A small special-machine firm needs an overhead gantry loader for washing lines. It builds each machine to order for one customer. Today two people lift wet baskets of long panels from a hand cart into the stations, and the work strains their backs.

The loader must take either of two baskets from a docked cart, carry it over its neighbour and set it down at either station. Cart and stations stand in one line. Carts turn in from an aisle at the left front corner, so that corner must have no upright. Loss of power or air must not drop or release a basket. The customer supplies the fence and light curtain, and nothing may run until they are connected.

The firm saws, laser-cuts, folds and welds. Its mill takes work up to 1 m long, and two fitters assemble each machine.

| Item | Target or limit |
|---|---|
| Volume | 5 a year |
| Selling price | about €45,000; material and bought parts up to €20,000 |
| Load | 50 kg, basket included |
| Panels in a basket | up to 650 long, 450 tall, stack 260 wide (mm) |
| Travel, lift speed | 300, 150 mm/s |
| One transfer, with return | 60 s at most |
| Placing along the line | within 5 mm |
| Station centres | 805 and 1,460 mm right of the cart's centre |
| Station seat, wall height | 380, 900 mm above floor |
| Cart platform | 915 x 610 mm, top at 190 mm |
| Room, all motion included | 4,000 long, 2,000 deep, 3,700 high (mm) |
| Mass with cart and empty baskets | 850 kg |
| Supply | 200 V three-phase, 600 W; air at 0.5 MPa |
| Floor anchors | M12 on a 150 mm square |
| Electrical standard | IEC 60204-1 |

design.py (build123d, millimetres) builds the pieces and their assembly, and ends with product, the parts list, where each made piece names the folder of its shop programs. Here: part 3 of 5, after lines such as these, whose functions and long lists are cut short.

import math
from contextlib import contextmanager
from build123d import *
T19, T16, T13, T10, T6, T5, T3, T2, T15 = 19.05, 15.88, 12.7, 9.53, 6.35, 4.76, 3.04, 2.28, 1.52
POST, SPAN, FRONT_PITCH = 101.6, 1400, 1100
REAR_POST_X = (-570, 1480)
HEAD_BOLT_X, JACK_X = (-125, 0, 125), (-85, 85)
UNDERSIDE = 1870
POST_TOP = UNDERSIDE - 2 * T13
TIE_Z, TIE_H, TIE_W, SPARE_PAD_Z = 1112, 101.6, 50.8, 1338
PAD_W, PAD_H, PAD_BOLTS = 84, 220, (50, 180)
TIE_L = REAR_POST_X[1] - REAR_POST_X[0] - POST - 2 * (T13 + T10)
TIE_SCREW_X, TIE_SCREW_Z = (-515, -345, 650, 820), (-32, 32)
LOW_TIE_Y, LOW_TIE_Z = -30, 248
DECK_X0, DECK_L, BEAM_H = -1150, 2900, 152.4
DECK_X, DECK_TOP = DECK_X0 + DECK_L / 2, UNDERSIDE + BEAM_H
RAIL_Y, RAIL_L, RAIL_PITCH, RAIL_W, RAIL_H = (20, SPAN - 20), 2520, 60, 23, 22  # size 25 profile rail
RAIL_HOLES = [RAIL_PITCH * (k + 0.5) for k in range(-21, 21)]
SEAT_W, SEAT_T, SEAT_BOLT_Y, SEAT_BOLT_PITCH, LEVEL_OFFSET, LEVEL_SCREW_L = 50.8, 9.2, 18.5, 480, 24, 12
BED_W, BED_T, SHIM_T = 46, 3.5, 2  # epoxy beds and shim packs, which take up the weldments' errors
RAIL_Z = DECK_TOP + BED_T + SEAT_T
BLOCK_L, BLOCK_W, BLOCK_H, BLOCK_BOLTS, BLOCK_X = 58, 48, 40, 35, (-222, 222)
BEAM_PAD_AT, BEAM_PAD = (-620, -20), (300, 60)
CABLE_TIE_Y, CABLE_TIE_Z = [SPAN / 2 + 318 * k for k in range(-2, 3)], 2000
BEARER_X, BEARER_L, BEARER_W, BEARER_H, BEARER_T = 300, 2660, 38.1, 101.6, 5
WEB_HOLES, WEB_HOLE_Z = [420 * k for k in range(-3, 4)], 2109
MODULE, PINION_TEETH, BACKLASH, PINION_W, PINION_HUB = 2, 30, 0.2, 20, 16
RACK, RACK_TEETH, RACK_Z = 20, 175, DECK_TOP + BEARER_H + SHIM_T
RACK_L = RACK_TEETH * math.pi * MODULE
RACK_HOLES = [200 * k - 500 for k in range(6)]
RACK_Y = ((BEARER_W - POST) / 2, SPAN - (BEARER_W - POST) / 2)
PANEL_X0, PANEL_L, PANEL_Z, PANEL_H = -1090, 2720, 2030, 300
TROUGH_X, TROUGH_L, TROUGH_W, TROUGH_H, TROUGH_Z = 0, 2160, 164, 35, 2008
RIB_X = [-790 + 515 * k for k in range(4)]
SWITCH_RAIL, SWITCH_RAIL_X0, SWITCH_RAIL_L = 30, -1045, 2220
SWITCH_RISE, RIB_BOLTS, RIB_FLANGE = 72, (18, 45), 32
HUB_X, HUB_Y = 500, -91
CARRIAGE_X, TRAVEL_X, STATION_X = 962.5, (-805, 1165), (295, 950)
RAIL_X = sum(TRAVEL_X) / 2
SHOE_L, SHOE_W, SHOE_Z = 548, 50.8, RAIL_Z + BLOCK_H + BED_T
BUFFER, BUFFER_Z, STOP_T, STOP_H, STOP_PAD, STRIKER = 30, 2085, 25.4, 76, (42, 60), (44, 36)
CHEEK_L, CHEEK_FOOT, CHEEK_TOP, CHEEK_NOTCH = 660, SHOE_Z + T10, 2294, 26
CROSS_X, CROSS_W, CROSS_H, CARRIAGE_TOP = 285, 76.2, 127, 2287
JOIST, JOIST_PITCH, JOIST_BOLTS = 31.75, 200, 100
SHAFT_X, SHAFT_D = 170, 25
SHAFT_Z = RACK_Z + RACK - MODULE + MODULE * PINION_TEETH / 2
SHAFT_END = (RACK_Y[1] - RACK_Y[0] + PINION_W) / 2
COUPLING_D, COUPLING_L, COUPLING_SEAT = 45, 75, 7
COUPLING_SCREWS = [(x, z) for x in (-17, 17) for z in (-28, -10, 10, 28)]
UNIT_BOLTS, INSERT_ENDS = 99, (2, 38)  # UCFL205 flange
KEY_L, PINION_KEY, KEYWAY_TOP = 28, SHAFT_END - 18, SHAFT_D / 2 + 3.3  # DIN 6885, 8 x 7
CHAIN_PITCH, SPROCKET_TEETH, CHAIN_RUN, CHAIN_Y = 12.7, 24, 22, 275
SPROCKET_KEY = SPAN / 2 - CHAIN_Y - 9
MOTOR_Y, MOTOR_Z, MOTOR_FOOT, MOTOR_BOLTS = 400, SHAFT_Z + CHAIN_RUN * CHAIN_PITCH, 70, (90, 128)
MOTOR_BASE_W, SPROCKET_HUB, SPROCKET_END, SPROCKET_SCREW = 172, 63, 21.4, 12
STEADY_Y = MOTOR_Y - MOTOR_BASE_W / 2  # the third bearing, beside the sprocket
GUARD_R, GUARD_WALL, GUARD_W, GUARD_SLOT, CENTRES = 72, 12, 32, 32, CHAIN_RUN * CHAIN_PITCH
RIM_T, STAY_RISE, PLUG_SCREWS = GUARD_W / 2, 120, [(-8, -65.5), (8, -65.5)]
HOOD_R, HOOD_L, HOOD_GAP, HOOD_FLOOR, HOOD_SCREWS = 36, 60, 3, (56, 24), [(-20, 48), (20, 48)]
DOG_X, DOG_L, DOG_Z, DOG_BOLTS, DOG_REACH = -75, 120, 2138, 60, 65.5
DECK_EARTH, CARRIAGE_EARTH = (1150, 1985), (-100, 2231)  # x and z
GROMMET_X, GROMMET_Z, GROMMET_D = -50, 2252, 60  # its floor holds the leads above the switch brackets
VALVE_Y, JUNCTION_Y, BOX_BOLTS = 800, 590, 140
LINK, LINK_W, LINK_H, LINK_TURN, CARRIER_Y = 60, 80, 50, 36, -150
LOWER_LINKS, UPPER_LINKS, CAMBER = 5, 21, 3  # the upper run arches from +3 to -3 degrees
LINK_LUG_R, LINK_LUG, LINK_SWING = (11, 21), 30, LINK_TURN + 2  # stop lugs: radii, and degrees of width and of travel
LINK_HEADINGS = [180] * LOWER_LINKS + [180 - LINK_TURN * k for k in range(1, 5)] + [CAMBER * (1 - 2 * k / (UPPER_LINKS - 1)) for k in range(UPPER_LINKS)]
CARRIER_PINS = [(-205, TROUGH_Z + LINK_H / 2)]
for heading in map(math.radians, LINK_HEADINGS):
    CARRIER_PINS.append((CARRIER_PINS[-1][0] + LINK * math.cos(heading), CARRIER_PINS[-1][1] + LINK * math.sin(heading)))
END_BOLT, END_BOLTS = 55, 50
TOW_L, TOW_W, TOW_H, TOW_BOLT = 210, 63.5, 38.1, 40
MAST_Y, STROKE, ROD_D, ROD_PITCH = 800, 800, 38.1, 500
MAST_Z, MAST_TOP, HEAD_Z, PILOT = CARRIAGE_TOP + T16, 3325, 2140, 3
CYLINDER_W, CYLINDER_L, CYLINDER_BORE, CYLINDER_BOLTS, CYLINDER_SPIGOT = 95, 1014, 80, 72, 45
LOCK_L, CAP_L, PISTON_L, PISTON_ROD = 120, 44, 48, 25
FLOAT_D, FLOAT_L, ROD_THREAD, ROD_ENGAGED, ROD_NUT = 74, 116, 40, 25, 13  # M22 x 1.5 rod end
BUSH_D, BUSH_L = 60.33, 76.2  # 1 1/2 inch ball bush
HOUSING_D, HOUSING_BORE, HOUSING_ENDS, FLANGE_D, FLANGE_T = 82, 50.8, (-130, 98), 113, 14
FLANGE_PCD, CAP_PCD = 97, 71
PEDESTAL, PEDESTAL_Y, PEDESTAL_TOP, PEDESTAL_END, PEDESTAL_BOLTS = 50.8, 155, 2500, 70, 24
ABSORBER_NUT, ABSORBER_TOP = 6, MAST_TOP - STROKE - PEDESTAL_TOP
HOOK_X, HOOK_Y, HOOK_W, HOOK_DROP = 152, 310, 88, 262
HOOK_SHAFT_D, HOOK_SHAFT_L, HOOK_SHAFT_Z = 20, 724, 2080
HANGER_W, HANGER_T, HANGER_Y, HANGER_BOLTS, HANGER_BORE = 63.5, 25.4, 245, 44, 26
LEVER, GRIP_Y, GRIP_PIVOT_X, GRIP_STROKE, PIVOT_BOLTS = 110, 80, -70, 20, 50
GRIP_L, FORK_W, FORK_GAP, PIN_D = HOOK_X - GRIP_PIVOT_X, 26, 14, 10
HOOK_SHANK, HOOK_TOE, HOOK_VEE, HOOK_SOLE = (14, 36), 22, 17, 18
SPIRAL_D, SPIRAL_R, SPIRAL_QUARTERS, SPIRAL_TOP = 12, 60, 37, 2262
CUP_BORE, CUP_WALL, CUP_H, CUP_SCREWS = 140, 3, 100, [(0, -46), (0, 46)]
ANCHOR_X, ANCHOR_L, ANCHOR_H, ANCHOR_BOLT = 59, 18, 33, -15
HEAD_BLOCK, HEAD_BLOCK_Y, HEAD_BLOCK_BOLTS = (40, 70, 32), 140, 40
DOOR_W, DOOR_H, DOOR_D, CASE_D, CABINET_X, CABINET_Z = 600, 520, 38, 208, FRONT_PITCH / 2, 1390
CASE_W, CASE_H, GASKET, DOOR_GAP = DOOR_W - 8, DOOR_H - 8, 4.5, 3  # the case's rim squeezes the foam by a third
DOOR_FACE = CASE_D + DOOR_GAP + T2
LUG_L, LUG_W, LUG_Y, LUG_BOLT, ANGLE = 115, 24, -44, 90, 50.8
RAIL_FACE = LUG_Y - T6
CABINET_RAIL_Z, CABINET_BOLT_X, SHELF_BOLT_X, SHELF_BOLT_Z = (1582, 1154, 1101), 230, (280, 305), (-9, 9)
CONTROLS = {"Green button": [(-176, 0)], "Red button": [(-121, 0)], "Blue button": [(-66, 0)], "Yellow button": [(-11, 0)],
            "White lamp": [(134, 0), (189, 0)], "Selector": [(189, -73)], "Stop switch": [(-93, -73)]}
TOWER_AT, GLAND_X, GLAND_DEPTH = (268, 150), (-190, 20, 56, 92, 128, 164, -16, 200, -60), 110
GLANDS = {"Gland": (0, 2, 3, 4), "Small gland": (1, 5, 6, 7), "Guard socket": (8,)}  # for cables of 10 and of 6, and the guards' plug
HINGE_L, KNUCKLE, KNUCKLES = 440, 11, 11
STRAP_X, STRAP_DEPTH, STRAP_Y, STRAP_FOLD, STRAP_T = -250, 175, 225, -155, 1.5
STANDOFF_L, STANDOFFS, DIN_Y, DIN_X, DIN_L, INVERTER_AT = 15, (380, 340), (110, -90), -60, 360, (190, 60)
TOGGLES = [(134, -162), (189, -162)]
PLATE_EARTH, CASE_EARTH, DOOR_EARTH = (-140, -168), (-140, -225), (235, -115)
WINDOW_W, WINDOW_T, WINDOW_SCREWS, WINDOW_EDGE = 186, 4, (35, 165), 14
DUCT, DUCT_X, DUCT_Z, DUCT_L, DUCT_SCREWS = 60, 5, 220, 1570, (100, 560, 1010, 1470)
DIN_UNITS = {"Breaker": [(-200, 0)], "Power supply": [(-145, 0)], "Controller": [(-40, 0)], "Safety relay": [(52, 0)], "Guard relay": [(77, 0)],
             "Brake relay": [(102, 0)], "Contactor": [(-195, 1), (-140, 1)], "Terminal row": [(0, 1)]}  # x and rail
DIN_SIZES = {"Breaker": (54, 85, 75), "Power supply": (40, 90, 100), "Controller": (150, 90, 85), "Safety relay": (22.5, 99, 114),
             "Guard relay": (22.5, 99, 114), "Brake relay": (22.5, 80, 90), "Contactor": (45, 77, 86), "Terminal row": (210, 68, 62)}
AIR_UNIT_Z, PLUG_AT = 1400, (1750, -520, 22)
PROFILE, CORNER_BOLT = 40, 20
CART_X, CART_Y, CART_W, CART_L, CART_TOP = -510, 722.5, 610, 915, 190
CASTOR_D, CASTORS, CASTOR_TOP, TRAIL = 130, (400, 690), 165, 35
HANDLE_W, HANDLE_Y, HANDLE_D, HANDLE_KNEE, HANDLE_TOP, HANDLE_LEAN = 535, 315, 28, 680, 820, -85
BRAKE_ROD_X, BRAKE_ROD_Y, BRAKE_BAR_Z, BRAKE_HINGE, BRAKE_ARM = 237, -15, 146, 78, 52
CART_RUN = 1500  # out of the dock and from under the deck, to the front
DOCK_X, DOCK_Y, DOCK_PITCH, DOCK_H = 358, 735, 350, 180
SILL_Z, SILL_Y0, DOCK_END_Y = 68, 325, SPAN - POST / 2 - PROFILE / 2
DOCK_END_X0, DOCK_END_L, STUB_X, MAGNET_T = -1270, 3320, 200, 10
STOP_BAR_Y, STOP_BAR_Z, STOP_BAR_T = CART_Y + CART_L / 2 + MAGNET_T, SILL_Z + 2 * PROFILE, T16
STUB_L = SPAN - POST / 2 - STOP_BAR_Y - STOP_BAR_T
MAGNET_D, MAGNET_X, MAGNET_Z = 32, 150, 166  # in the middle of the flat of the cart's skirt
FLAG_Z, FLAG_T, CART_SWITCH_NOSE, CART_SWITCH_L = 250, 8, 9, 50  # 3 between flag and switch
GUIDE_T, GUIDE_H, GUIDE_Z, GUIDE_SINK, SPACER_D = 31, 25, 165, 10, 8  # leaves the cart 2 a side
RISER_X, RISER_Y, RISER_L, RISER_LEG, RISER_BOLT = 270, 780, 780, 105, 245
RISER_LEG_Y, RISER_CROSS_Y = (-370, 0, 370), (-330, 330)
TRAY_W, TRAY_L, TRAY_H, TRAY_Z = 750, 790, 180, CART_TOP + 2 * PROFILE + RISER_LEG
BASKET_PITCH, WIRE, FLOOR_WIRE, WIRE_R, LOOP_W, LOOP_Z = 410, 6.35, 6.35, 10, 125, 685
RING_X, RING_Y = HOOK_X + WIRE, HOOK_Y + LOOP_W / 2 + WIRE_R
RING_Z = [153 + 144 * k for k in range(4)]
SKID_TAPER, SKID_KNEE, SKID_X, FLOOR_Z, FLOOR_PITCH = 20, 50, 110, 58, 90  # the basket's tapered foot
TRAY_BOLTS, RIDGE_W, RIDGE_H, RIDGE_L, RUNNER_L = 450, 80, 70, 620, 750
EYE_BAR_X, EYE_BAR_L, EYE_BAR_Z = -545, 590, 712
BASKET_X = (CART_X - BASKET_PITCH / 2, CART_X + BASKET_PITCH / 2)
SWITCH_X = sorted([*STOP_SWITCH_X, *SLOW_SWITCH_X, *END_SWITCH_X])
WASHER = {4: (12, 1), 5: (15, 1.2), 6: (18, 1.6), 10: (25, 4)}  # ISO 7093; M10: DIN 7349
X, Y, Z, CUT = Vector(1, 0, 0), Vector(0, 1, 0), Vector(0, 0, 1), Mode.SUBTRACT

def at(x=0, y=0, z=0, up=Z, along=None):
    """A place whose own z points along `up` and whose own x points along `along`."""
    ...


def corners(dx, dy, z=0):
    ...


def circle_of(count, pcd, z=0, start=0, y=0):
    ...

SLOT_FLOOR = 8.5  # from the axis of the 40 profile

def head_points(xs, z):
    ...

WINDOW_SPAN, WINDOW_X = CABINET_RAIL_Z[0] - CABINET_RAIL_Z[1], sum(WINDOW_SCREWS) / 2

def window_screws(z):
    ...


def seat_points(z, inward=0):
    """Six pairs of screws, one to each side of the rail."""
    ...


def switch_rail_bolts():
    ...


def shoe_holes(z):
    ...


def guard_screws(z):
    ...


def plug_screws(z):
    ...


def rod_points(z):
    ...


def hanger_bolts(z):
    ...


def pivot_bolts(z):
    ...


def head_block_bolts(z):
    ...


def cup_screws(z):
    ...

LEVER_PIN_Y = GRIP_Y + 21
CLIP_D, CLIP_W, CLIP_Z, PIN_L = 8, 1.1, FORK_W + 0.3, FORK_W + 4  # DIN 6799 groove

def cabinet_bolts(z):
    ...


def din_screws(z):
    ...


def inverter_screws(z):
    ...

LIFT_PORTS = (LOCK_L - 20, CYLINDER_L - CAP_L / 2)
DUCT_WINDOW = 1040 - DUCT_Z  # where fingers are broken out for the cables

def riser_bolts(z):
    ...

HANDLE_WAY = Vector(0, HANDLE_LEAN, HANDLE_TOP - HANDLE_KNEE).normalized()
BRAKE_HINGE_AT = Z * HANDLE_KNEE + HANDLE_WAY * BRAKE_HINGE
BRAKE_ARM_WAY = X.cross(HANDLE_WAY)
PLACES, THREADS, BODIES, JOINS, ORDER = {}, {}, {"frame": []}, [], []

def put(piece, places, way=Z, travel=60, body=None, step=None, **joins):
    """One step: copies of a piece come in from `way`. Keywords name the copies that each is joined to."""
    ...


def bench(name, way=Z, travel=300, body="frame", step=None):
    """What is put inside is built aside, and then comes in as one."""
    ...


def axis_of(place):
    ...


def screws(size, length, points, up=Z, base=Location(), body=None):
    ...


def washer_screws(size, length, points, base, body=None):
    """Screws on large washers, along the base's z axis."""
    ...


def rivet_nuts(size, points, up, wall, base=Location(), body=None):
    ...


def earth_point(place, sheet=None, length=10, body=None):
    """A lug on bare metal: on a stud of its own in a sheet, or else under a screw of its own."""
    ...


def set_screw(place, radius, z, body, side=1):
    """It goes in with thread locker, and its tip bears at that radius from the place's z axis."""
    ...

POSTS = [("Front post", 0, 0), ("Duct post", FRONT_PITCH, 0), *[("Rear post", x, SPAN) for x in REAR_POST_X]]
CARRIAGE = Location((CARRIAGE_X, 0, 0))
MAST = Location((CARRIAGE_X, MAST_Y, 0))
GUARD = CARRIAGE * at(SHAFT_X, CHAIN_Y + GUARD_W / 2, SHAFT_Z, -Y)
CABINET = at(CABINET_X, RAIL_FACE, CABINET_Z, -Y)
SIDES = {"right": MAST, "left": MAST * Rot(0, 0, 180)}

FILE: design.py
def fit_posts():
    pads = [[(-X, SPARE_PAD_Z), (Y, TIE_Z)], [], [(X, TIE_Z)], [(-X, TIE_Z)]]
    for k, (piece, x, y) in enumerate(POSTS):
        with bench(f"post {k + 1}"):  # MAG welded
            foot = put("Foot", at(x, y))
            post = put(piece, at(x, y), weld=foot)
            head = put("Post head", at(x, y, POST_TOP), weld=post)
            for s in (-1, 1):
                put("Gusset", at(x + s * POST / 2, y + s * T10 / 2, POST_TOP, -Y * s, X * s), X * s, 130, weld=post + head)
            for out, z in pads[k]:
                put("Tie pad", at(*(Vector(x, y, z) + out * POST / 2), out), out, weld=post)
            if y == 0:
                s = 1 if x == 0 else -1
                put("Rail lug", [at(x + s * POST / 2, LUG_Y + T10, z, -Y, X * s) for z in CABINET_RAIL_Z], X * s, weld=post)
    tie_at = Location((sum(REAR_POST_X) / 2, SPAN, TIE_Z))
    flanges = [tie_at * at(s * (TIE_L / 2 + T10), 0, 0, -X * s) for s in (-1, 1)]
    with bench("rear tie", -Y, 150):
        tie = put("Rear tie", tie_at)
        for flange in flanges:
            put("Tie flange", flange, -axis_of(flange), weld=tie)
    for flange in flanges:
        screws(10, 20, corners(*PAD_BOLTS, T10), base=flange)
    guides = [(x, -TIE_W / 2, z) for x in TIE_SCREW_X for z in TIE_SCREW_Z]
    rivet_nuts(8, guides, -Y, "Rear tie-1", tie_at)
    screws(8, 16, guides, -Y, tie_at)
    for post, x, out in (("Front post-1", POST / 2, X), ("Duct post-1", FRONT_PITCH - POST / 2, -X)):
        rivet_nuts(6, [(x, LOW_TIE_Y + PROFILE / 2 + CORNER_BOLT, LOW_TIE_Z)], out, post)
    rivet_nuts(4, [(FRONT_PITCH + DUCT_X, -POST / 2, DUCT_Z + z) for z in DUCT_SCREWS], -Y, "Duct post-1")
    rivet_nuts(5, [(FRONT_PITCH + x, POST / 2, AIR_UNIT_Z) for x in (-30, 30)], Y, "Duct post-1")
    for k, x in enumerate(REAR_POST_X, 1):
        eye_bar = [(x + dx, SPAN - POST / 2, EYE_BAR_Z) for dx in (-25, 25) if k == 1]
        rivet_nuts(6, [(x, SPAN - POST / 2, SILL_Z + PROFILE), *eye_bar], -Y, f"Rear post-{k}")
    put("Cabinet rail", [at(CABINET_X, RAIL_FACE, z) for z in CABINET_RAIL_Z], -Y, 100)
    screws(8, 16, [(x, RAIL_FACE, z) for x in (POST / 2 + LUG_BOLT, FRONT_PITCH - POST / 2 - LUG_BOLT) for z in CABINET_RAIL_Z], -Y)
    brackets = [at(x, LOW_TIE_Y + PROFILE / 2, LOW_TIE_Z, Y, X * s) for x, s in ((POST / 2, 1), (FRONT_PITCH - POST / 2, -1))]
    with bench("low tie", -Y, 150):
        put("Low tie", at(POST / 2, LOW_TIE_Y, LOW_TIE_Z))
        for bracket, out in zip(brackets, (-X, X)):
            put("Slot nut M6", bracket * at(CORNER_BOLT), out)
            put("Corner bracket", bracket, Y)
            screws(6, 16, [(CORNER_BOLT, 0, 6)], base=bracket)
    for bracket in brackets:
        screws(6, 20, [(6, 0, CORNER_BOLT)], X, bracket)


def fit_deck():
    middle = UNDERSIDE + BEAM_H / 2
    stops = [(x + s * (SHOE_L / 2 + T6 + BUFFER), s) for x, s in zip(TRAVEL_X, (-1, 1))]
    with bench("deck"):  # MAG welded in short runs; the holes for seats and racks are then drilled from one datum line
        beams = put("Long beam", at(DECK_X, 0, middle)) + put("Rear beam", at(DECK_X, SPAN, middle), None)
        put("End beam", [at(DECK_X + s * (DECK_L / 2 - POST / 2 - T3), SPAN / 2, middle, Z, Y) for s in (-1, 1)], Z, 200, weld=beams)
        for beam, y, rail_y, rack_y, along in zip(beams, (0, SPAN), RAIL_Y, RACK_Y, (X, -X)):
            for s in (-1, 1):
                put("Beam cap", at(DECK_X + s * (DECK_L / 2 - T3), y, middle, X * s), X * s, weld=[beam])
            put("Deck pad", [at(x, y, UNDERSIDE - T13) for _, x, post_y in POSTS if post_y == y], -Z, weld=[beam])
            for x, s in stops:
                pad = put("Stop pad", at(x + s * STOP_T / 2, rail_y, DECK_TOP), weld=[beam])
                put("Stop block", at(x + s * STOP_T / 2, rail_y, DECK_TOP + T6), weld=pad)
            put("Rack bearer", at(BEARER_X, rack_y, DECK_TOP, Z, along), Z, 120, weld=[beam])
        put("Trough rib", [at(x, -POST / 2, TROUGH_Z - T2) for x in RIB_X], -Y, weld=beams[:1])
        put("Beam pad", at(*BEAM_PAD_AT, UNDERSIDE - T10), -Z, weld=beams[:1])
    for _, x, y in POSTS:
        screws(12, 25, head_points(HEAD_BOLT_X, UNDERSIDE), base=at(x, y))
    jacks = [at(x, y) * at(*p) for _, x, y in POSTS for p in head_points(JACK_X, UNDERSIDE)]
    put("Nut M10", jacks, Z, 20)
    put("Jack screw", [jack * at(z=30 - T13) for jack in jacks], Z, 32)
    for beam, y, name in zip(beams, RAIL_Y, ("front rail", "rear rail")):  # both are levelled to 0.05, and the front one is set straight
        seat = at(RAIL_X, y, DECK_TOP + BED_T)
        rivet_nuts(6, seat_points(-BED_T), Z, beam, seat)
        with bench(name, Z, 150):
            put("Rail seat", seat)
            put("Levelling screw", [seat * at(*p) for p in seat_points(LEVEL_SCREW_L - BED_T, LEVEL_OFFSET)], Z, 15)
            put("Guide rail", at(RAIL_X, y, RAIL_Z))
            screws(6, 20, [(RAIL_X + x, y, RAIL_Z + RAIL_H - 8) for x in RAIL_HOLES])
            put("Guide block", [CARRIAGE * at(x, y, RAIL_Z) for x in BLOCK_X], X, 800, "carriage")
        put("Seat screw", [seat * at(*p) for p in seat_points(SEAT_T)], Z, 30)
    for x, s in stops:
        put("Buffer", [at(x, y, BUFFER_Z, -X * s) for y in RAIL_Y], -X * s, 25)
    for s in (-1, 1):  # each shim pack is peeled until a gauge on the guide block finds the rack level within 0.05
        bolts = [(BEARER_X + s * RACK_L / 2 + x, y) for y in RACK_Y for x in RACK_HOLES]
        put("Rack shim", [at(x, y, RACK_Z - SHIM_T) for x, y in bolts])
        put("Rack", [at(BEARER_X + s * RACK_L / 2, y, RACK_Z) for y in RACK_Y])
        screws(5, 16, [(x, y, RACK_Z + 9) for x, y in bolts])


def fit_carriage():
    front = RAIL_Y[0] - T10 / 2
    with bench("carriage", Z, 400, "carriage"):
        beams = put("Cross beam", [CARRIAGE * at(s * CROSS_X, SPAN / 2, CARRIAGE_TOP - CROSS_H / 2, Z, Y) for s in (-1, 1)])
        put("Mast joist", [MAST * at(0, s * JOIST_PITCH / 2, CARRIAGE_TOP - SHIM_T) for s in (-1, 1)], weld=beams)
        for y, out in zip(RAIL_Y, (-Y, Y)):
            cheek = put("Cheek", CARRIAGE * at(0, y + T10 / 2, CHEEK_FOOT, -Y), out, weld=beams)
            put("Hood floor", CARRIAGE * at(SHAFT_X, y + out.Y * (T10 + HOOD_FLOOR[1]) / 2, RACK_Z), out, weld=cheek)
            shoe = put("Shoe", CARRIAGE * at(0, y, SHOE_Z), -Z, weld=cheek)
            for s in (-1, 1):
                put("Striker", CARRIAGE * at(s * SHOE_L / 2, y, BUFFER_Z, X * s), X * s, weld=shoe + cheek)
        base = put("Motor base", CARRIAGE * at(0, MOTOR_Y, MOTOR_Z - MOTOR_FOOT - T15), weld=beams)
        steady = put("Steady plate", CARRIAGE * at(SHAFT_X, STEADY_Y, SHAFT_Z, -Y), -Y, weld=beams[1:] + base)
        stay = put("Guard stay", CARRIAGE * at(SHAFT_X, STEADY_Y - T10, SHAFT_Z + STAY_RISE, -Y), -Y, weld=steady)
        back = put("Guard plate", GUARD * at(z=-T2), -Y, weld=stay)
        put("Clinch nut", [GUARD * at(*p, -Z) for p in guard_screws(-T2) + plug_screws(-T2)], Y, 8, press=back)
        put("Tow arm", at(CARRIER_PINS[-1][0] + END_BOLT - TOW_BOLT, front, CARRIER_PINS[-1][1] + LINK_H / 2, Z, -Y), -Y, weld=["Cheek-1"])
        put("Switch dog", CARRIAGE * at(DOG_X, front, DOG_Z, -Y), -Y)
        screws(5, 10, [(DOG_X + s * DOG_BOLTS / 2, front - T3, DOG_Z) for s in (-1, 1)], -Y, CARRIAGE)
        put("Grommet", CARRIAGE * at(GROMMET_X, front, GROMMET_Z, Y), -Y, 20)
        earth_point(CARRIAGE * at(CARRIAGE_EARTH[0], front, CARRIAGE_EARTH[1], -Y, -X))
        put("Levelling screw", [CARRIAGE * at(x, y + BLOCK_BOLTS / 2, SHOE_Z - BED_T + LEVEL_SCREW_L) for x in BLOCK_X for y in RAIL_Y], Z, 15)
    for k, y in enumerate(RAIL_Y, 1):  # the screws are tightened once the beds have cured
        put("Block bed", [CARRIAGE * at(x, y, SHOE_Z - BED_T) for x in BLOCK_X], body="carriage", step={"in_place": "poured"}, glue=[f"Shoe-{k}"])
        screws(6, 20, shoe_holes(CHEEK_FOOT), base=CARRIAGE * at(0, y), body="carriage")
    for beam, y in zip(("Long beam-1", "Rear beam-1"), RAIL_Y):  # a run of the carriage has drawn the rear rail parallel
        put("Rail bed", at(RAIL_X, y, DECK_TOP), step={"in_place": "poured"}, glue=[beam])


def fit_travel_drive():
    shaft_x = CARRIAGE_X + SHAFT_X
    units = [at(shaft_x, y + s * T10 / 2, SHAFT_Z, Y * s) for y, s in zip(RAIL_Y, (1, -1))]
    units.append(at(shaft_x, STEADY_Y, SHAFT_Z, Y))
    for unit, way in zip(units, (Z, Z, -Z)):  # self-aligning; their screws stay slack until the shaft has lined them up
        put("Bearing flange", unit, way, 200, "carriage")
        put("Bearing insert", unit, None, body="cross shaft")
        washer_screws(10, 30, [(s * UNIT_BOLTS / 2, 0, 13) for s in (-1, 1)], unit, "carriage")
    lower, upper, middle = (at(shaft_x, y, z, Y) for y, z in ((CHAIN_Y, SHAFT_Z), (CHAIN_Y, MOTOR_Z), (SPAN / 2, SHAFT_Z)))
    put("Shaft sprocket", lower, body="cross shaft", step={"path": [[0, -40, 0], [0, 0, 450]]})  # held while the front shaft is fed through it
    halves = []
    for piece, y, s in zip(("Front shaft", "Rear shaft"), RACK_Y, (-1, 1)):
        out, pinion = Y * s, at(shaft_x, y + s * PINION_W / 2, SHAFT_Z, -Y * s)
        with bench(piece.lower(), out, SHAFT_END + 20, "cross shaft"):
            halves += put(piece, at(shaft_x, SPAN / 2, SHAFT_Z, X, out))
            put("Pinion spacer", pinion * at(z=PINION_W + PINION_HUB), out, 80)
            put("Key", middle * at(SHAFT_D / 2 - 4, 0, s * PINION_KEY, X, Z), X, 20)
            put("Pinion", pinion, out)
            set_screw(pinion, SHAFT_D / 2 + 3, PINION_W + PINION_HUB / 2, "cross shaft")
    put("Key", middle * at(SHAFT_D / 2 - 4, 0, -SPROCKET_KEY, X, Z), body="cross shaft",
        step={"path": [[10, 0, 0], [0, -22, 0], [0, 0, -300]], "aside": {"Shaft sprocket-1": [0, -70, 0]}})
    # The keyless coupling is drawn tight with each pinion in the middle of its backlash, which phases both to their racks
    put("Coupling body", middle, body="cross shaft", step={"path": [[0, 0, 20], [0, 100, 0], [0, 0, 300]]}, clamp=halves)
    put("Coupling cap", middle, -Z, 60, "cross shaft", clamp=halves)
    screws(6, 16, [(x, COUPLING_SEAT, z) for x, z in COUPLING_SCREWS], Y, middle, "cross shaft")
    for unit in units:
        set_screw(unit, SHAFT_D / 2 - 0.01, 33, "cross shaft", -1)
    set_screw(lower, SHAFT_D / 2 + 3, SPROCKET_SCREW, "cross shaft")
    motor = at(shaft_x, MOTOR_Y, MOTOR_Z)
    put("Motor shim", [motor * at(0, s * MOTOR_BOLTS[1] / 2, -MOTOR_FOOT - T15, Z, -X * s) for s in (-1, 1)], body="carriage")
    put("Gearmotor", motor, body="carriage", step={"path": [[0, 28, 0], [0, 0, 200]]})
    put("Gearmotor shaft", motor * at(up=-Y), None, body="motor shaft")
    screws(8, 30, corners(*MOTOR_BOLTS, 12 - MOTOR_FOOT), base=motor, body="carriage")
    put("Lock nut M8", [motor * at(*p, -Z) for p in corners(*MOTOR_BOLTS, -MOTOR_FOOT - T15 - T3)], -Z, 20, "carriage")
    put("Motor sprocket", upper, -Y, 50, "motor shaft")
    set_screw(upper, 13.5, SPROCKET_SCREW, "motor shaft")
    put("Roller chain", at(shaft_x, CHAIN_Y, SHAFT_Z, -Y), body="carriage", step={"in_place": "wound"})  # closed by a connecting link
    for piece, z in (("Guard rim", 0), ("Guard rim", RIM_T), ("Guard cover", GUARD_W)):
        put(piece, GUARD * at(z=z), body="carriage", step={"path": [[0, -40, 0], [0, 0, 450]]})
    put("Guard plug", GUARD, -Z, 80, "carriage")
    washer_screws(4, 45, guard_screws(GUARD_W + WINDOW_T) + plug_screws(GUARD_W + WINDOW_T), GUARD, "carriage")
    for y, s in zip(RAIL_Y, (-1, 1)):
        hood = at(shaft_x, y + s * T10 / 2, SHAFT_Z, Y * s, -X * s)
        put("Pinion hood", hood, Z, 160, "carriage")
        washer_screws(4, 12, [(*spot, 4) for spot in HOOD_SCREWS], hood, "carriage")


def fit_mast():
    put("Mast shim", [MAST * at(*p) for p in corners(JOIST_BOLTS, JOIST_PITCH, CARRIAGE_TOP - SHIM_T)], body="carriage")  # peeled to plumb the rods
    with bench("mast", Z, 400, "carriage"):
        put("Mast plate", MAST * at(z=CARRIAGE_TOP))
        for s in (-1, 1):
            with bench(f"pedestal {s + 2}", Z, 60, "carriage"):
                foot = put("Pedestal foot", MAST * at(0, s * PEDESTAL_Y, MAST_Z))
                pedestal = put("Pedestal", MAST * at(0, s * PEDESTAL_Y, MAST_Z + T13), weld=foot)
                put("Pedestal cap", MAST * at(0, s * PEDESTAL_Y, PEDESTAL_TOP - T13), weld=pedestal)
            screws(8, 25, [(k * PEDESTAL_BOLTS / 2, s * PEDESTAL_Y, CARRIAGE_TOP) for k in (-1, 1)], -Z, MAST)
        put("Shock absorber", [MAST * at(0, s * PEDESTAL_Y, PEDESTAL_TOP) for s in (-1, 1)], Z, 80)
        put("Stop collar", [MAST * at(0, s * PEDESTAL_Y, PEDESTAL_TOP + ABSORBER_NUT) for s in (-1, 1)], Z, 30)
        anchor = MAST * at(ANCHOR_X, -SPIRAL_R, CARRIAGE_TOP)
        put("Spiral anchor", anchor, -Z)
        screws(6, 40, [(0, ANCHOR_BOLT, -ANCHOR_H)], -Z, anchor)
        for point in rod_points(MAST_Z):
            housing = MAST * at(*point)
            put("Bush housing", housing, Z, 400)
            screws(8, 25, circle_of(4, FLANGE_PCD, FLANGE_T, 45), base=housing)
            for z, out in zip(HOUSING_ENDS, (-Z, Z)):
                mouth = housing * at(z=z, up=out)
                put("Ball bush", mouth * at(z=-BUSH_L), out, 100)
                put("Bush cap", mouth, out)
                screws(4, 12, circle_of(3, CAP_PCD, T3), base=mouth)
    screws(10, 40, corners(JOIST_BOLTS, JOIST_PITCH, MAST_Z), base=MAST, body="carriage")
    cylinder_at = MAST * at(z=MAST_Z)
    with bench("lift cylinder", Z, 350, "carriage"):
        cylinder = put("Lift cylinder", cylinder_at)
        put("Lift piston", cylinder_at, None, body="head")
        put("Speed controller", [cylinder_at * at(0, -CYLINDER_W / 2, z, -Y, along) for z, along in zip(LIFT_PORTS, (Z, X))], -Y, 20)
        put("Reed switch", [cylinder_at * at(CYLINDER_BOLTS / 2, -CYLINDER_BOLTS / 2, LOCK_L + 26 + z) for z in (0, STROKE)], -Y, 20, clamp=cylinder)
    screws(10, 30, corners(CYLINDER_BOLTS, CYLINDER_BOLTS, CARRIAGE_TOP), -Z, MAST, "carriage")
    put("Rod nut", MAST * at(z=HEAD_Z + FLOAT_L), -Z, 60, "head")  # jammed down on the floating joint
    with bench("guide rods", Z, 1300, "head"):
        put("Top plate", MAST * at(z=MAST_TOP + T13, up=-Z))
        put("Guide rod", [MAST * at(*p) for p in rod_points(HEAD_Z - PILOT)], -Z)
        screws(16, 35, rod_points(MAST_TOP + T13), base=MAST)

def fit_hook_shaft(side, base):
    """One shaft with its hangers, lever and two hooks, and the cylinder that swings it."""
    body, shaft = f"{side} hooks", base * at(HOOK_X, 0, HOOK_SHAFT_Z)
    out, back = axis_of(base * at(up=X)), axis_of(base * at(up=Y))
    with bench(f"{side} shaft", -Z, 100, body):
        put("Hook shaft", shaft)
        with bench(f"{side} lever", back, HOOK_SHAFT_L / 2, body):  # TIG welded, like the hooks
            hub = put("Lever hub", shaft * at(0, GRIP_Y, 0, Y))
            put("Hook lever", shaft * at(0, GRIP_Y + T13 / 2, 0, -Y), -back, weld=hub)
        for s in (-1, 1):
            with bench(f"{side} hanger {s + 2}", back * s, 150, "head"):
                hanger = put("Shaft hanger", shaft * at(0, s * HANGER_Y, 0, Z, X * s))
                put("Flanged bush", shaft * at(0, s * (HANGER_Y + HANGER_T / 2), 0, Y * s), back * s, press=hanger)
            with bench(f"{side} hook {s + 2}", back * s, 120, body):
                hub = put("Hook hub", shaft * at(0, s * HOOK_Y, 0, Y))
                arms = put("Hook arm", shaft * at(0, s * HOOK_Y + HOOK_W / 2, 0, -Y), back, weld=hub)
                arms += put("Hook arm", shaft * at(0, s * HOOK_Y - HOOK_W / 2 + T10, 0, -Y), -back, weld=hub)
                put("Toe bar", shaft * at(sum(HOOK_SHANK) / 2, s * HOOK_Y, -HOOK_DROP - 2), out, weld=arms)
        put("Spring pin", [shaft * at(0, y, 0, X) for y in (-HOOK_Y, LEVER_PIN_Y, HOOK_Y)], out, 45, press=BODIES[body][:1])
    pivot = base * at(GRIP_PIVOT_X, GRIP_Y, HOOK_SHAFT_Z - LEVER)
    screws(8, 35, [p for p in hanger_bolts(HEAD_Z) if p[0] > 0], base=base)
    put("Pivot bracket", pivot * at(0, T13 / 2, 0, -Y), -Z)
    screws(6, 30, pivot_bolts(HEAD_Z)[:2], base=base)
    put("Grip cylinder", pivot, -Z, 60, f"{side} barrel")
    put("Grip piston", pivot, None, body=f"{side} piston")
    for x, carrier in ((0, f"{side} barrel"), (GRIP_L, f"{side} piston")):
        pin = pivot * at(x, -FORK_W / 2, 0, Y, Z)
        put("Clevis pin", pin, -back, 40, carrier)
        put("E clip", pin * at(z=CLIP_Z + 0.05), -Z, 25, carrier)


def fit_head():
    with bench("head", -Z, 300, "head"):  # the floating joint's socket swivels, and is screwed on to the piston rod as the head comes up
        put("Head plate", MAST * at(z=HEAD_Z - T19))
        put("Floating joint", MAST * at(z=HEAD_Z))
        put("Nut M22", MAST * at(z=HEAD_Z - T19, up=-Z), -Z, 30)  # tightened against a spanner on the stud's hexagon
        put("Spiral cup", MAST * at(z=HEAD_Z), Z, FLOAT_L + 10)
        washer_screws(5, 30, cup_screws(HEAD_Z + CUP_WALL), MAST)
        put("Lock nut M5", [MAST * at(*p, -Z) for p in cup_screws(HEAD_Z - T19)], -Z, 15)
        put("Head block", MAST * at(-SPIRAL_R, HEAD_BLOCK_Y, HEAD_Z))
        screws(5, 30, head_block_bolts(HEAD_Z - T19), -Z, MAST)
        for side, base in SIDES.items():
            fit_hook_shaft(side, base)
    screws(16, 40, rod_points(HEAD_Z - T19), -Z, MAST, "head")


LINK_BODIES = ["frame", *[f"carrier link {k + 1}" for k in range(len(LINK_HEADINGS))], "carriage"]
HUB_AT = at(TROUGH_X + HUB_X, HUB_Y, TROUGH_Z, Z, -Y)


def trough_bolts(length, points, above=0, below=0):
    screws(5, length, [(x, y, TROUGH_Z + above) for x, y in points])
    put("Lock nut M5", [at(x, y, TROUGH_Z - T2 - below, -Z) for x, y in points], -Z, 15)


def fit_deck_fittings():
    face = -POST / 2 - SWITCH_RAIL
    put("Carrier trough", at(TROUGH_X, -POST / 2, TROUGH_Z - T2), -Y, 200)
    trough_bolts(12, [(x + RIB_FLANGE - 11, -POST / 2 - y) for x in RIB_X for y in RIB_BOLTS], below=T3)
    put("Sensor hub", HUB_AT)
    trough_bolts(16, [(TROUGH_X + HUB_X + s * BOX_BOLTS / 2, HUB_Y) for s in (-1, 1)], 5)
    brackets = [at(x, face, WEB_HOLE_Z, -Y) for x in SWITCH_X]
    with bench("switch rail", -Y, 250):
        rail = put("Switch rail", at(SWITCH_RAIL_X0, face + SWITCH_RAIL / 2, WEB_HOLE_Z))
        put("Slot nut M5", brackets, X, SWITCH_RAIL_L)
        for x, out in ((SWITCH_RAIL_X0, -X), (SWITCH_RAIL_X0 + SWITCH_RAIL_L, X)):
            put("End cap 30", at(x, face + SWITCH_RAIL / 2, WEB_HOLE_Z, out), out, press=rail)
    screws(5, 30, [(x, face + SWITCH_RAIL * (0.5 - SLOT_FLOOR / PROFILE), WEB_HOLE_Z) for x in switch_rail_bolts()], -Y)
    put("Switch bracket", brackets, -Y)
    screws(5, 12, [(x, face - T5, WEB_HOLE_Z) for x in SWITCH_X], -Y)
    put("Proximity switch", [at(x, face, WEB_HOLE_Z + SWITCH_RISE, Y) for x in SWITCH_X], Z, 40)
    screws(3, 10, [(x, face - T5, WEB_HOLE_Z + SWITCH_RISE + z) for x in SWITCH_X for z in (-9, 9)], -Y)
    rivet_nuts(5, [(DECK_EARTH[0], -POST / 2, DECK_EARTH[1])], -Y, "Long beam-1")
    earth_point(at(DECK_EARTH[0], -POST / 2, DECK_EARTH[1], -Y, -X), length=12)
    put("Cable tie", [at(DECK_X0 + T3, y, CABLE_TIE_Z, -X) for y in CABLE_TIE_Y], -X, glue=["End beam-1"])
    put("Rear panel", at(PANEL_X0, SPAN + POST / 2, PANEL_Z), Y)
    screws(5, 8, [(BEARER_X + x, SPAN + POST / 2 + T15, WEB_HOLE_Z) for x in WEB_HOLES], Y)
    for piece, y in (("Valve manifold", VALVE_Y), ("Junction box", JUNCTION_Y)):
        rivet_nuts(5, [(CROSS_X, y + s * BOX_BOLTS / 2, CARRIAGE_TOP) for s in (-1, 1)], Z, "Cross beam-2", CARRIAGE, "carriage")
        put(piece, CARRIAGE * at(CROSS_X, y, CARRIAGE_TOP), body="carriage")
        screws(5, 16, [(CROSS_X, y + s * BOX_BOLTS / 2, CARRIAGE_TOP + 5) for s in (-1, 1)], base=CARRIAGE, body="carriage")
    (x0, z0), (x1, z1) = CARRIER_PINS[0], CARRIER_PINS[-1]
    put("Carrier foot", at(x0, CARRIER_Y, z0, Z, -X))
    trough_bolts(16, [(x0 + END_BOLT, CARRIER_Y + s * END_BOLTS / 2) for s in (-1, 1)], 6)
    put("Carrier head", at(x1, CARRIER_Y, z1), -Y, 120, "carriage")
    screws(5, 12, [(x1 + END_BOLT, CARRIER_Y + s * END_BOLTS / 2, z1 + LINK_H / 2 + T5) for s in (-1, 1)], body="carriage")
    for (x, z), turn, body in zip(CARRIER_PINS, LINK_HEADINGS, LINK_BODIES[1:]):  # each link's cheeks snap over the pins
        put("Carrier link", Location((x, CARRIER_Y, z), (0, -turn, 0)), body=body, step={"in_place": "opened"})


PLATE_FACE = STANDOFF_L + T2


def fit_cabinet():
    latch, hinge = (CABINET * at(s * CASE_W / 2, 0, 0, X * s, Z) for s in (-1, 1))
    strap_ends = CABINET * at(STRAP_X, CASE_H / 2, STRAP_DEPTH, -Y), CABINET * at(STRAP_X, STRAP_Y, DOOR_FACE, -Z)
    for piece, s in (("Left shelf bracket", -1), ("Right shelf bracket", 1)):
        put(piece, at(CABINET_X, RAIL_FACE, CABINET_RAIL_Z[2]), -Y)
        screws(6, 10, [(CABINET_X + s * x, RAIL_FACE - T3, CABINET_RAIL_Z[2] + z) for x in SHELF_BOLT_X for z in SHELF_BOLT_Z], -Y)
    with bench("cabinet case", -Y, 250):
        case = put("Cabinet case", CABINET)
        put("Door latch", latch, -X, weld=case)
        put("Hinge base", hinge, X, weld=case)
        put("Strap stud", strap_ends[0], Z, 15, press=case)
        put("Standoff", [CABINET * at(*p) for p in corners(*STANDOFFS)], Y, 20, press=case)
        earth_point(CABINET * at(*CASE_EARTH, T2), case)
    screws(6, 10, cabinet_bolts(T2), base=CABINET)
    with bench("back plate", -Y, 250):
        back = put("Back plate", CABINET * at(z=STANDOFF_L))
        put("Clinch nut", [CABINET * at(*p, -Z) for p in din_screws(STANDOFF_L) + inverter_screws(STANDOFF_L)], Y, 8, press=back)
        earth_point(CABINET * at(*PLATE_EARTH, PLATE_FACE), back)
        rails = put("DIN rail", [CABINET * at(DIN_X, y, PLATE_FACE) for y in DIN_Y], -Y)
        screws(4, 6, din_screws(PLATE_FACE + 1), base=CABINET)
        for piece, spots in DIN_UNITS.items():
            for x, row in spots:
                put(piece, CABINET * at(x, DIN_Y[row], PLATE_FACE), -Y, 130, snap=[rails[row]])
        put("Inverter", CABINET * at(*INVERTER_AT, PLATE_FACE), -Y, 130)
        screws(4, 8, inverter_screws(PLATE_FACE + 3), base=CABINET)
    screws(5, 10, corners(*STANDOFFS, PLATE_FACE), base=CABINET)
    for piece, holes in GLANDS.items():
        put(piece, [CABINET * at(GLAND_X[k], -CASE_H / 2, GLAND_DEPTH, -Y) for k in holes], -Z, 20)
    put("Lock nut M20", [CABINET * at(x, T2 - CASE_H / 2, GLAND_DEPTH, Y) for x in GLAND_X], Z, 15)
    tower = CABINET * at(TOWER_AT[0], CASE_H / 2, TOWER_AT[1], Y)
    put("Tower pole", tower, Z, 20)
    for k, colour in enumerate(("Green", "Amber", "Red")):
        put(f"{colour} lens", tower * at(z=108 + 37 * k), None)
    put("Lock nut M20", tower * at(z=-T2, up=-Z), -Z, 15)
    with bench("door", -Y, 100, "door"):
        door = put("Cabinet door", CABINET * at(z=DOOR_FACE, up=-Z))
        put("Latch keeper", latch, -X, weld=door)
        put("Hinge leaf", hinge, X, weld=door)
        put("Strap stud", strap_ends[1], -Y, 15, press=door)
        earth_point(CABINET * at(*DOOR_EARTH, DOOR_FACE - T2, -Z, -X), door)
        put("Door gasket", CABINET * at(z=CASE_D + DOOR_GAP - GASKET), Y, glue=door)
        for piece, spots in CONTROLS.items():
            put(piece, [CABINET * at(x, y, DOOR_FACE) for x, y in spots], Y)
        put("Bezel", [CABINET * at(x, y, DOOR_FACE) for spots in CONTROLS.values() for x, y in spots], -Y, 35)
        for piece, way in (("Toggle switch", Y), ("Toggle plate", -Y)):
            put(piece, [CABINET * at(x, y, DOOR_FACE) for x, y in TOGGLES], way)
        put("Mushroom", CABINET * at(*CONTROLS["Stop switch"][0], DOOR_FACE + 14), -Y, 20)
    put("Hinge pin", hinge, -Z, HINGE_L + 10)
    put("Check strap", CABINET, step={"in_place": "threaded"})  # its eyelets go over the studs while the door is open
    for end, body in zip(strap_ends, ("frame", "door")):
        put("Lock nut M5", end * at(z=T2 + STRAP_T), axis_of(end), 8, body)
    for s in (-1, 1):
        window = at(CABINET_X + s * (CABINET_X - POST / 2 - WINDOW_X), RAIL_FACE, sum(CABINET_RAIL_Z[:2]) / 2, -Y, -X * s)
        put("Guard window", window, -Y, 15)
        put("Washer M6", [window * at(*p) for p in window_screws(WINDOW_T)], -Y, 10)
        put("Button screw", [window * at(*p) for p in window_screws(WINDOW_T + WASHER[6][1])], -Y, 15)
    duct_at = at(FRONT_PITCH + DUCT_X, -POST / 2, DUCT_Z, -Y)
    duct = put("Duct", duct_at, -Y)
    screws(4, 10, [(0, y, 2) for y in DUCT_SCREWS], base=duct_at)
    put("Duct cover", duct_at, -Y, snap=duct)
    air = at(FRONT_PITCH, POST / 2, AIR_UNIT_Z, Y, -X)
    put("Air unit", air, Y)
    screws(5, 12, [(x, 0, 3) for x in (-30, 30)], base=air)


def fit_dock():
    half, end_z = PROFILE / 2, SILL_Z + PROFILE
    legs = [DOCK_Y + k * DOCK_PITCH for k in (-1, 0, 1)]
    for s in (-1, 1):
        x, out = CART_X + s * DOCK_X, X * s
        with bench(f"dock side {s + 2}", Z, 300):
            put("Dock leg", [at(x, y, 0, Y, Z) for y in legs])
            put("Slot nut M6", [at(x + s * half, y, z, out, Z) for y in legs[::2] for z in (CORNER_BOLT, SILL_Z + half + CORNER_BOLT)], Z, DOCK_H)
            put("Slot nut M6", [at(x - s * half, y, GUIDE_Z, -out, Z) for y in legs])
            rail = put("Dock rail", at(x, DOCK_Y, DOCK_H + half, Z, Y))
            screws(8, 45, [(x, y, DOCK_H + half + SLOT_FLOOR) for y in legs])
            for end in (-1, 1):
                put("End cap 40", at(x, DOCK_Y + end * (DOCK_PITCH + half), DOCK_H + half, Y * end), Y * end, press=rail)
            put("Guide strip", at(x - s * half, DOCK_Y, GUIDE_Z - GUIDE_H / 2, Z, Y * s), -out)
            sinks = [(x - s * (half + GUIDE_T - GUIDE_SINK), y, GUIDE_Z) for y in legs]
            put("Spacer sleeve", [at(*p, -out) for p in sinks], -out, 35)
            screws(6, 30, [Vector(p) - out for p in sinks], -out)
            put("Floor bracket", [at(x + s * half, y, 0, Z, out) for y in legs[::2]], out)
            screws(6, 12, [(x + s * (half + T3), y, CORNER_BOLT) for y in legs[::2]], out)
            brackets = [at(x + s * half, y, SILL_Z + half, Z, out) for y in legs[::2]]
            put("Corner bracket", brackets, out)
            screws(6, 16, [(x + s * (half + 6), y, SILL_Z + half + CORNER_BOLT) for y in legs[::2]], out)
            with bench(f"dock sill {s + 2}", out, 120):
                put("Dock sill", at(x + s * PROFILE, SILL_Y0, SILL_Z, Z, Y))
                put("Slot nut M6", [at(x + s * PROFILE, y, SILL_Z + half, Z, Y) for y in (*legs[::2], DOCK_END_Y)], Y, 1100)
            screws(6, 16, [(x + s * PROFILE, y, SILL_Z + half + 6) for y in legs[::2]])
    stops = [CART_X + s * STUB_X for s in (-1, 1)]
    with bench("dock end", Z, 200):
        end = put("Dock end", at(DOCK_END_X0, DOCK_END_Y, end_z))
        put("Slot nut M6", [at(x, DOCK_END_Y, end_z + half) for x in stops], -X, 1000)
        for x, out in ((DOCK_END_X0, -X), (DOCK_END_X0 + DOCK_END_L, X)):
            put("End cap 40", at(x, DOCK_END_Y, end_z, out), out, press=end)
        put("Cart stop", [at(x, DOCK_END_Y + half - STUB_L, end_z + PROFILE, Z, Y) for x in stops])
        screws(6, 35, [(x, DOCK_END_Y, end_z + PROFILE + SLOT_FLOOR) for x in stops])
        put("Stop bar", at(CART_X, STOP_BAR_Y + STOP_BAR_T, STOP_BAR_Z, -Y), -Y)
        screws(8, 35, [(x, STOP_BAR_Y, STOP_BAR_Z) for x in stops], -Y)
        put("Dock magnet", [at(CART_X + s * MAGNET_X, STOP_BAR_Y, MAGNET_Z, -Y) for s in (-1, 1)], -Y, 20)
        put("Cart damper", at(CART_X, STOP_BAR_Y, MAGNET_Z, -Y), Y, 30)
        put("Cart switch", at(CART_X - RISER_X, STOP_BAR_Y, FLAG_Z, -Y), Y, 30)
    screws(6, 40, [(x, DOCK_END_Y - SLOT_FLOOR, end_z) for x in REAR_POST_X], -Y)
    screws(6, 35, [(CART_X + s * (DOCK_X + PROFILE), DOCK_END_Y, end_z + SLOT_FLOOR) for s in (-1, 1)])
    face = SPAN - POST / 2
    put("Eye bar", at(EYE_BAR_X, face, EYE_BAR_Z, -Y), -Y)
    screws(6, 20, [(REAR_POST_X[0] + x, face - T6, EYE_BAR_Z) for x in (-25, 25)], -Y)
    put("Photo eye", [at(CART_X + s * BASKET_PITCH / 2, face - T6, EYE_BAR_Z, -Y) for s in (-1, 1)], -Y)


def fit_riser_frame(z, up, nuts=None):
    """Two rails and two cross members, screwed to the legs from the side `up`."""
    rails = put("Riser rail", [at(CART_X + s * RISER_X, RISER_Y, z, up, Y * s * up.Z) for s in (-1, 1)], up)
    if nuts:
        put("Slot nut M6", nuts, Y, 700)
    screws(8, 45, [(CART_X + s * RISER_X, RISER_Y + y, z + up.Z * SLOT_FLOOR) for s in (-1, 1) for y in RISER_LEG_Y], up)
    put("Riser cross", [at(CART_X - RISER_X + PROFILE / 2, RISER_Y + y, z) for y in RISER_CROSS_Y], up)
    for s, rail in zip((-1, 1), rails):
        screws(8, 45, [(CART_X + s * (RISER_X + SLOT_FLOOR), RISER_Y + y, z) for y in RISER_CROSS_Y], X * s)
        for end in (-1, 1):
            put("End cap 40", at(CART_X + s * RISER_X, RISER_Y + end * RISER_L / 2, z, Y * end), Y * end, 15, press=[rail])


CASTOR_AT = [Vector(CART_X + x, CART_Y + y) for y, x, _ in corners(*reversed(CASTORS))]  # two fixed, then two that swivel
WHEEL_AT = [p + Vector(0, -TRAIL * (k > 1), CASTOR_D / 2) for k, p in enumerate(CASTOR_AT)]


def fit_basket(name, x):
    base = at(x, MAST_Y, TRAY_Z + T15)
    with bench(name, Z, 250, name):  # welded in a jig at every crossing
        loops = put("Basket loop", [base * at(*p) for p in corners(2 * HOOK_X, 2 * HOOK_Y)])
        rings = put("Basket ring", [base * at(z=z) for z in RING_Z], Z, LOOP_Z + 20, weld=loops)
        runners = [put("Basket runner", base * at(side * (HOOK_X - WIRE / 2 - T5 / 2), 0, FLOOR_Z + FLOOR_WIRE / 2), -Z, weld=pair)[0]
                   for side, pair in ((-1, loops[:2]), (1, loops[2:]))]
        floor = put("Floor wire", [base * at(0, FLOOR_PITCH * k, FLOOR_Z) for k in range(-4, 5)], -Z, weld=runners)
        ends = [base * at(0, end * (RING_Y - WIRE / 2), FLOOR_Z, -Y * end, X * end) for end in (-1, 1)]
        put("Tall comb", ends, Z, LOOP_Z + 20, weld=rings)
        skids = put("Long skid", [base * at(s * SKID_X, along=Y) for s in (-1, 1)], -Z, 150, weld=rings[:1])
        for s in (-1, 1):
            put("Cross skid", base * at(0, s * (3 * FLOOR_PITCH + WIRE)), -Z, 150, weld=[rings[0], floor[4 + 3 * s], *skids])


def fit_cart():
    cart, handle = at(CART_X, CART_Y), at(CART_X, HANDLE_Y)
    tray_bolts = [at(CART_X + x, MAST_Y + y, TRAY_Z, Z, Y) for x, y, _ in corners(2 * RISER_X, TRAY_BOLTS)]
    flag = at(CART_X - RISER_X, RISER_Y + RISER_L / 2, FLAG_Z, Y, Z)
    with bench("cart", -Y, CART_RUN, "cart"):
        put("Cart platform", cart)
        put("Castor fork", [at(*p) for p in CASTOR_AT[:2]], None)
        put("Swivel plate", [at(*p) for p in CASTOR_AT[2:]], None)
        for k, p in enumerate(CASTOR_AT[2:], 1):
            put("Swivel fork", at(*p), None, body=f"swivel {k}")
        for k, p in enumerate(WHEEL_AT, 1):
            put("Castor wheel", at(*p, X), None, body=f"wheel {k}")
        put("Handle bracket", [handle * at(s * HANDLE_W / 2, 0, CART_TOP) for s in (-1, 1)], None)
        put("Cart handle", handle, None)
        put("Brake lever", [handle * at(*(BRAKE_HINGE_AT + X * s * HANDLE_W / 2), -HANDLE_WAY * s, BRAKE_ARM_WAY) for s in (-1, 1)], None)
        put("Brake rod", [handle * at(s * BRAKE_ROD_X) for s in (-1, 1)], None)
        put("Brake bar", handle, None)
        with bench("riser", Z, 700, "cart"):
            put("Riser leg", [at(CART_X + s * RISER_X, RISER_Y + y, CART_TOP + PROFILE, Y, Z) for s in (-1, 1) for y in RISER_LEG_Y])
            fit_riser_frame(CART_TOP + PROFILE / 2, -Z)
            put("Slot nut M6", flag, Z, RISER_LEG)
            put("Cart flag", flag, Y, 20)
        screws(8, 45, riser_bolts(CART_TOP + PROFILE / 2 + SLOT_FLOOR), base=cart)
        fit_riser_frame(TRAY_Z - PROFILE / 2, Z, tray_bolts)
        with bench("tray", Z, 500, "cart"):
            tray = put("Drip tray", at(CART_X, MAST_Y, TRAY_Z))
            put("Tray ridge", at(CART_X, MAST_Y, TRAY_Z + T15 + RIDGE_H, -Z), Z, 200, weld=tray)
        put("Sealing washer", [bolt * at(z=T15) for bolt in tray_bolts], Z, 15)
        put("Button screw", [bolt * at(z=T15 + 1) for bolt in tray_bolts], Z, 15)
        fit_basket("left basket", BASKET_X[0])
        fit_basket("right basket", BASKET_X[1])
    put("Mains plug", at(*PLUG_AT, X))


# ---------------------------------------------------------------- motion

TOUCH = TRAY_Z + T15 + LOOP_Z - WIRE / 2 - (HOOK_SHAFT_Z - HOOK_DROP)  # lift at which the hooks take the load


def zero_of(rising, low, high):
    for _ in range(30):
        middle = (low + high) / 2
        low, high = (low, middle) if rising(middle) > 0 else (middle, high)
    return low


def carrier_angles(travel):
    """The upper run arches evenly, so no link bends back."""
    first, count = LOWER_LINKS - travel / (2 * LINK), len(LINK_HEADINGS)

    def headings(last, arch):
        return [max(180 - LINK_TURN * max(0, k + 1 - first), last + arch * (count - 1 - k)) for k in range(count)]

    def end_shift(turns, part):
        return LINK * sum(part(math.radians(a)) - part(math.radians(b)) for a, b in zip(turns, LINK_HEADINGS))

    def level(arch):
        return headings(zero_of(lambda last: end_shift(headings(last, arch), math.sin), -60, 10), arch)

    turns = level(zero_of(lambda arch: travel - end_shift(level(arch), math.cos), 0, 4))
    swings = [0, *[drawn - now for drawn, now in zip(LINK_HEADINGS, turns)]]
    return {f"carrier pin {k + 1}": round(swings[k + 1] - swings[k], 5) for k in range(count)}


def run_to(start, end, speed=1200):
    marks = [-LINK * k for k in range(len(LINK_HEADINGS)) if min(start, end) < -LINK * k < max(start, end)]
    marks = [start, *sorted(marks, reverse=end < start), end]
    return [{"move": {"travel": b, **carrier_angles(b)}, "seconds": abs(b - a) / speed, "steady": True} for a, b in zip(marks, marks[1:])]


def hooks_to(stroke):
    return {"move": {f"{side} grip": stroke for side in SIDES}, "seconds": 0.3}


def lift_out(basket):
    return [{"move": {"lift": -STROKE}, "seconds": 0.7}, hooks_to(0), {"move": {"lift": TOUCH}, "seconds": 0.15},
            {"move": {"lift": 0, basket: -TOUCH}, "seconds": 0.7}]


def set_down(basket):
    return [{"move": {"lift": TOUCH, basket: 0}, "seconds": 0.7}, {"move": {"lift": -STROKE}, "seconds": 0.15}, hooks_to(GRIP_STROKE),
            {"move": {"lift": 0}, "seconds": 0.6}]


def joint(name, kind, on, moves, point, axis, **more):
    return {"name": name, "type": kind, "on": on, "moves": moves, "at": list(point), "axis": list(axis), **more}


def grip_joints(side, base):
    across, out = axis_of(base * at(up=-Y)), axis_of(base * at(up=X))
    pivot = (base * at(GRIP_PIVOT_X, GRIP_Y, HOOK_SHAFT_Z - LEVER)).position
    # Swing and clevis have no range here. The cylinder's stroke limits them to 10.5 and 0.4 degrees
    return [joint(f"{side} swing", "hinge", "head", f"{side} hooks", (base * at(HOOK_X, 0, HOOK_SHAFT_Z)).position, across),
            joint(f"{side} clevis", "hinge", "head", f"{side} barrel", pivot, across),
            joint(f"{side} grip", "slide", f"{side} barrel", f"{side} piston", pivot, out, range=[0, GRIP_STROKE])]


def carrier_joints():
    # The links' lugs stop them from bending back. They carry the upper run (3.3 N m, 2.4 MPa) and, over the left basket,
    # the bend and 265 of the lower run past the trough's end (3.1 N m).
    bends = [a - b for a, b in zip([180, *LINK_HEADINGS], LINK_HEADINGS)]
    return [joint(f"carrier pin {k + 1}", "hinge", LINK_BODIES[k], LINK_BODIES[k + 1], (x, CARRIER_Y, z), Y,
                  range=[-bend, LINK_SWING - bend], limp=True) for k, ((x, z), bend) in enumerate(zip(CARRIER_PINS, bends))]


def cart_joints():
    """The cart sticks to the dock's magnets and is drawn off to the front; the baskets only stand in its tray."""
    forks = ["cart", "cart", "swivel 1", "swivel 2"]
    return [joint("cart", "slide", "frame", "cart", (CART_X, CART_Y, MAGNET_Z), -Y, range=[0, CART_RUN], loose=True),
            *[joint(fork, "hinge", "cart", fork, p + Z * (CASTOR_TOP - 15), Z) for fork, p in zip(forks[2:], CASTOR_AT[2:])],
            *[joint(f"wheel {k}", "hinge", fork, f"wheel {k}", p, X) for k, (fork, p) in enumerate(zip(forks, WHEEL_AT), 1)],
            *[joint(name, "slide", "cart", name, (x, MAST_Y, TRAY_Z), Z, range=[0, -TOUCH], loose=True)
              for name, x in zip(("left basket", "right basket"), BASKET_X)]]


# ---------------------------------------------------------------- cables and hoses

GREEN, BARREL = "green rubber", 13  # earth leads, and where a lug takes them
BLUE = "blue rubber"  # the hooks' air


def route(body, points, radius=32, base=Location()):
    """Points and headings along a run of straights with round corners."""
    path = [(base * Location(tuple(p))).position for p in points]
    marks = []
    for k, (a, b) in enumerate(zip(path, path[1:])):
        heading, first, last = (b - a).normalized(), k == 0, k == len(path) - 2
        trim = min(radius, (b - a).length * (0.9 if first or last else 0.48))
        marks += [[body, list(p), list(heading)] for p in (a + heading * trim * (not first), b - heading * trim * (not last))]
    return marks


def cable(d, *runs, finish="black rubber"):
    return {"d": d, "finish": finish, "through": [mark for run in runs for mark in run]}


def terminal(piece, side, dx=0, copy=0):
    """A screw terminal on the upper (1) or lower (-1) step of a unit, in the cabinet's coordinates."""
    (x, row), (_, height, depth) = DIN_UNITS[piece][copy], DIN_SIZES[piece]
    return x + dx, DIN_Y[row] + side * 0.42 * height, PLATE_FACE + 0.7 * depth


def inverter_terminal(dx, dy):
    return INVERTER_AT[0] + dx, INVERTER_AT[1] + dy, PLATE_FACE + 112


def out_of_cabinet(start, gland, *onward, radius=32):
    x = GLAND_X[gland]
    inside = [start, (*start[:2], 158), (x, -165, 150), (x, -205, GLAND_DEPTH)]
    points = [(CABINET * Location(p)).position for p in inside]
    return route("frame", [*points, (points[-1].X, points[-1].Y, onward[0][2]), *onward], radius)


def up_the_duct(lane, y_end):
    """From the window in the duct's side, out of its top and into the trough's right end."""
    dx, y, dz = ((-12, -90, 8), (6, -90, -8), (-12, -72, 8), (6, -72, -8), (19, -90, -19))[lane]
    x, z = FRONT_PITCH + DUCT_X + dx, DUCT_Z + DUCT_WINDOW + dz
    return [(x - 110, y, z), (x, y, z), (x, y, 1800), (x + 30, y - 48, 1845), (x + 95, y_end, TROUGH_Z + 8)]


def through_carrier(lane):
    y = CARRIER_Y + 14 * lane
    return [[body, [(a[0] + b[0]) / 2, y, (a[1] + b[1]) / 2], [(b[0] - a[0]) / LINK, 0, (b[1] - a[1]) / LINK]]
            for body, a, b in zip(LINK_BODIES[1:], CARRIER_PINS, CARRIER_PINS[1:])]


def into_carriage(lane, *onward):
    """From the carrier's moving end through the grommet; x counts from the carriage's middle."""
    x, y = GROMMET_X - 12 * lane, CARRIER_Y + 14 * lane
    start = CARRIER_PINS[-1][0] + END_BOLT - CARRIAGE_X, y, CARRIER_PINS[-1][1]
    return route("carriage", [start, (x, y, GROMMET_Z - 14), (x, 60, GROMMET_Z), *onward], base=CARRIAGE)


def along_the_trough(lane):
    return [(CARRIER_PINS[0][0] + dx, CARRIER_Y + 14 * lane, z) for dx, z in ((220, TROUGH_Z + 8), (110, TROUGH_Z + 25), (10, TROUGH_Z + 25))]
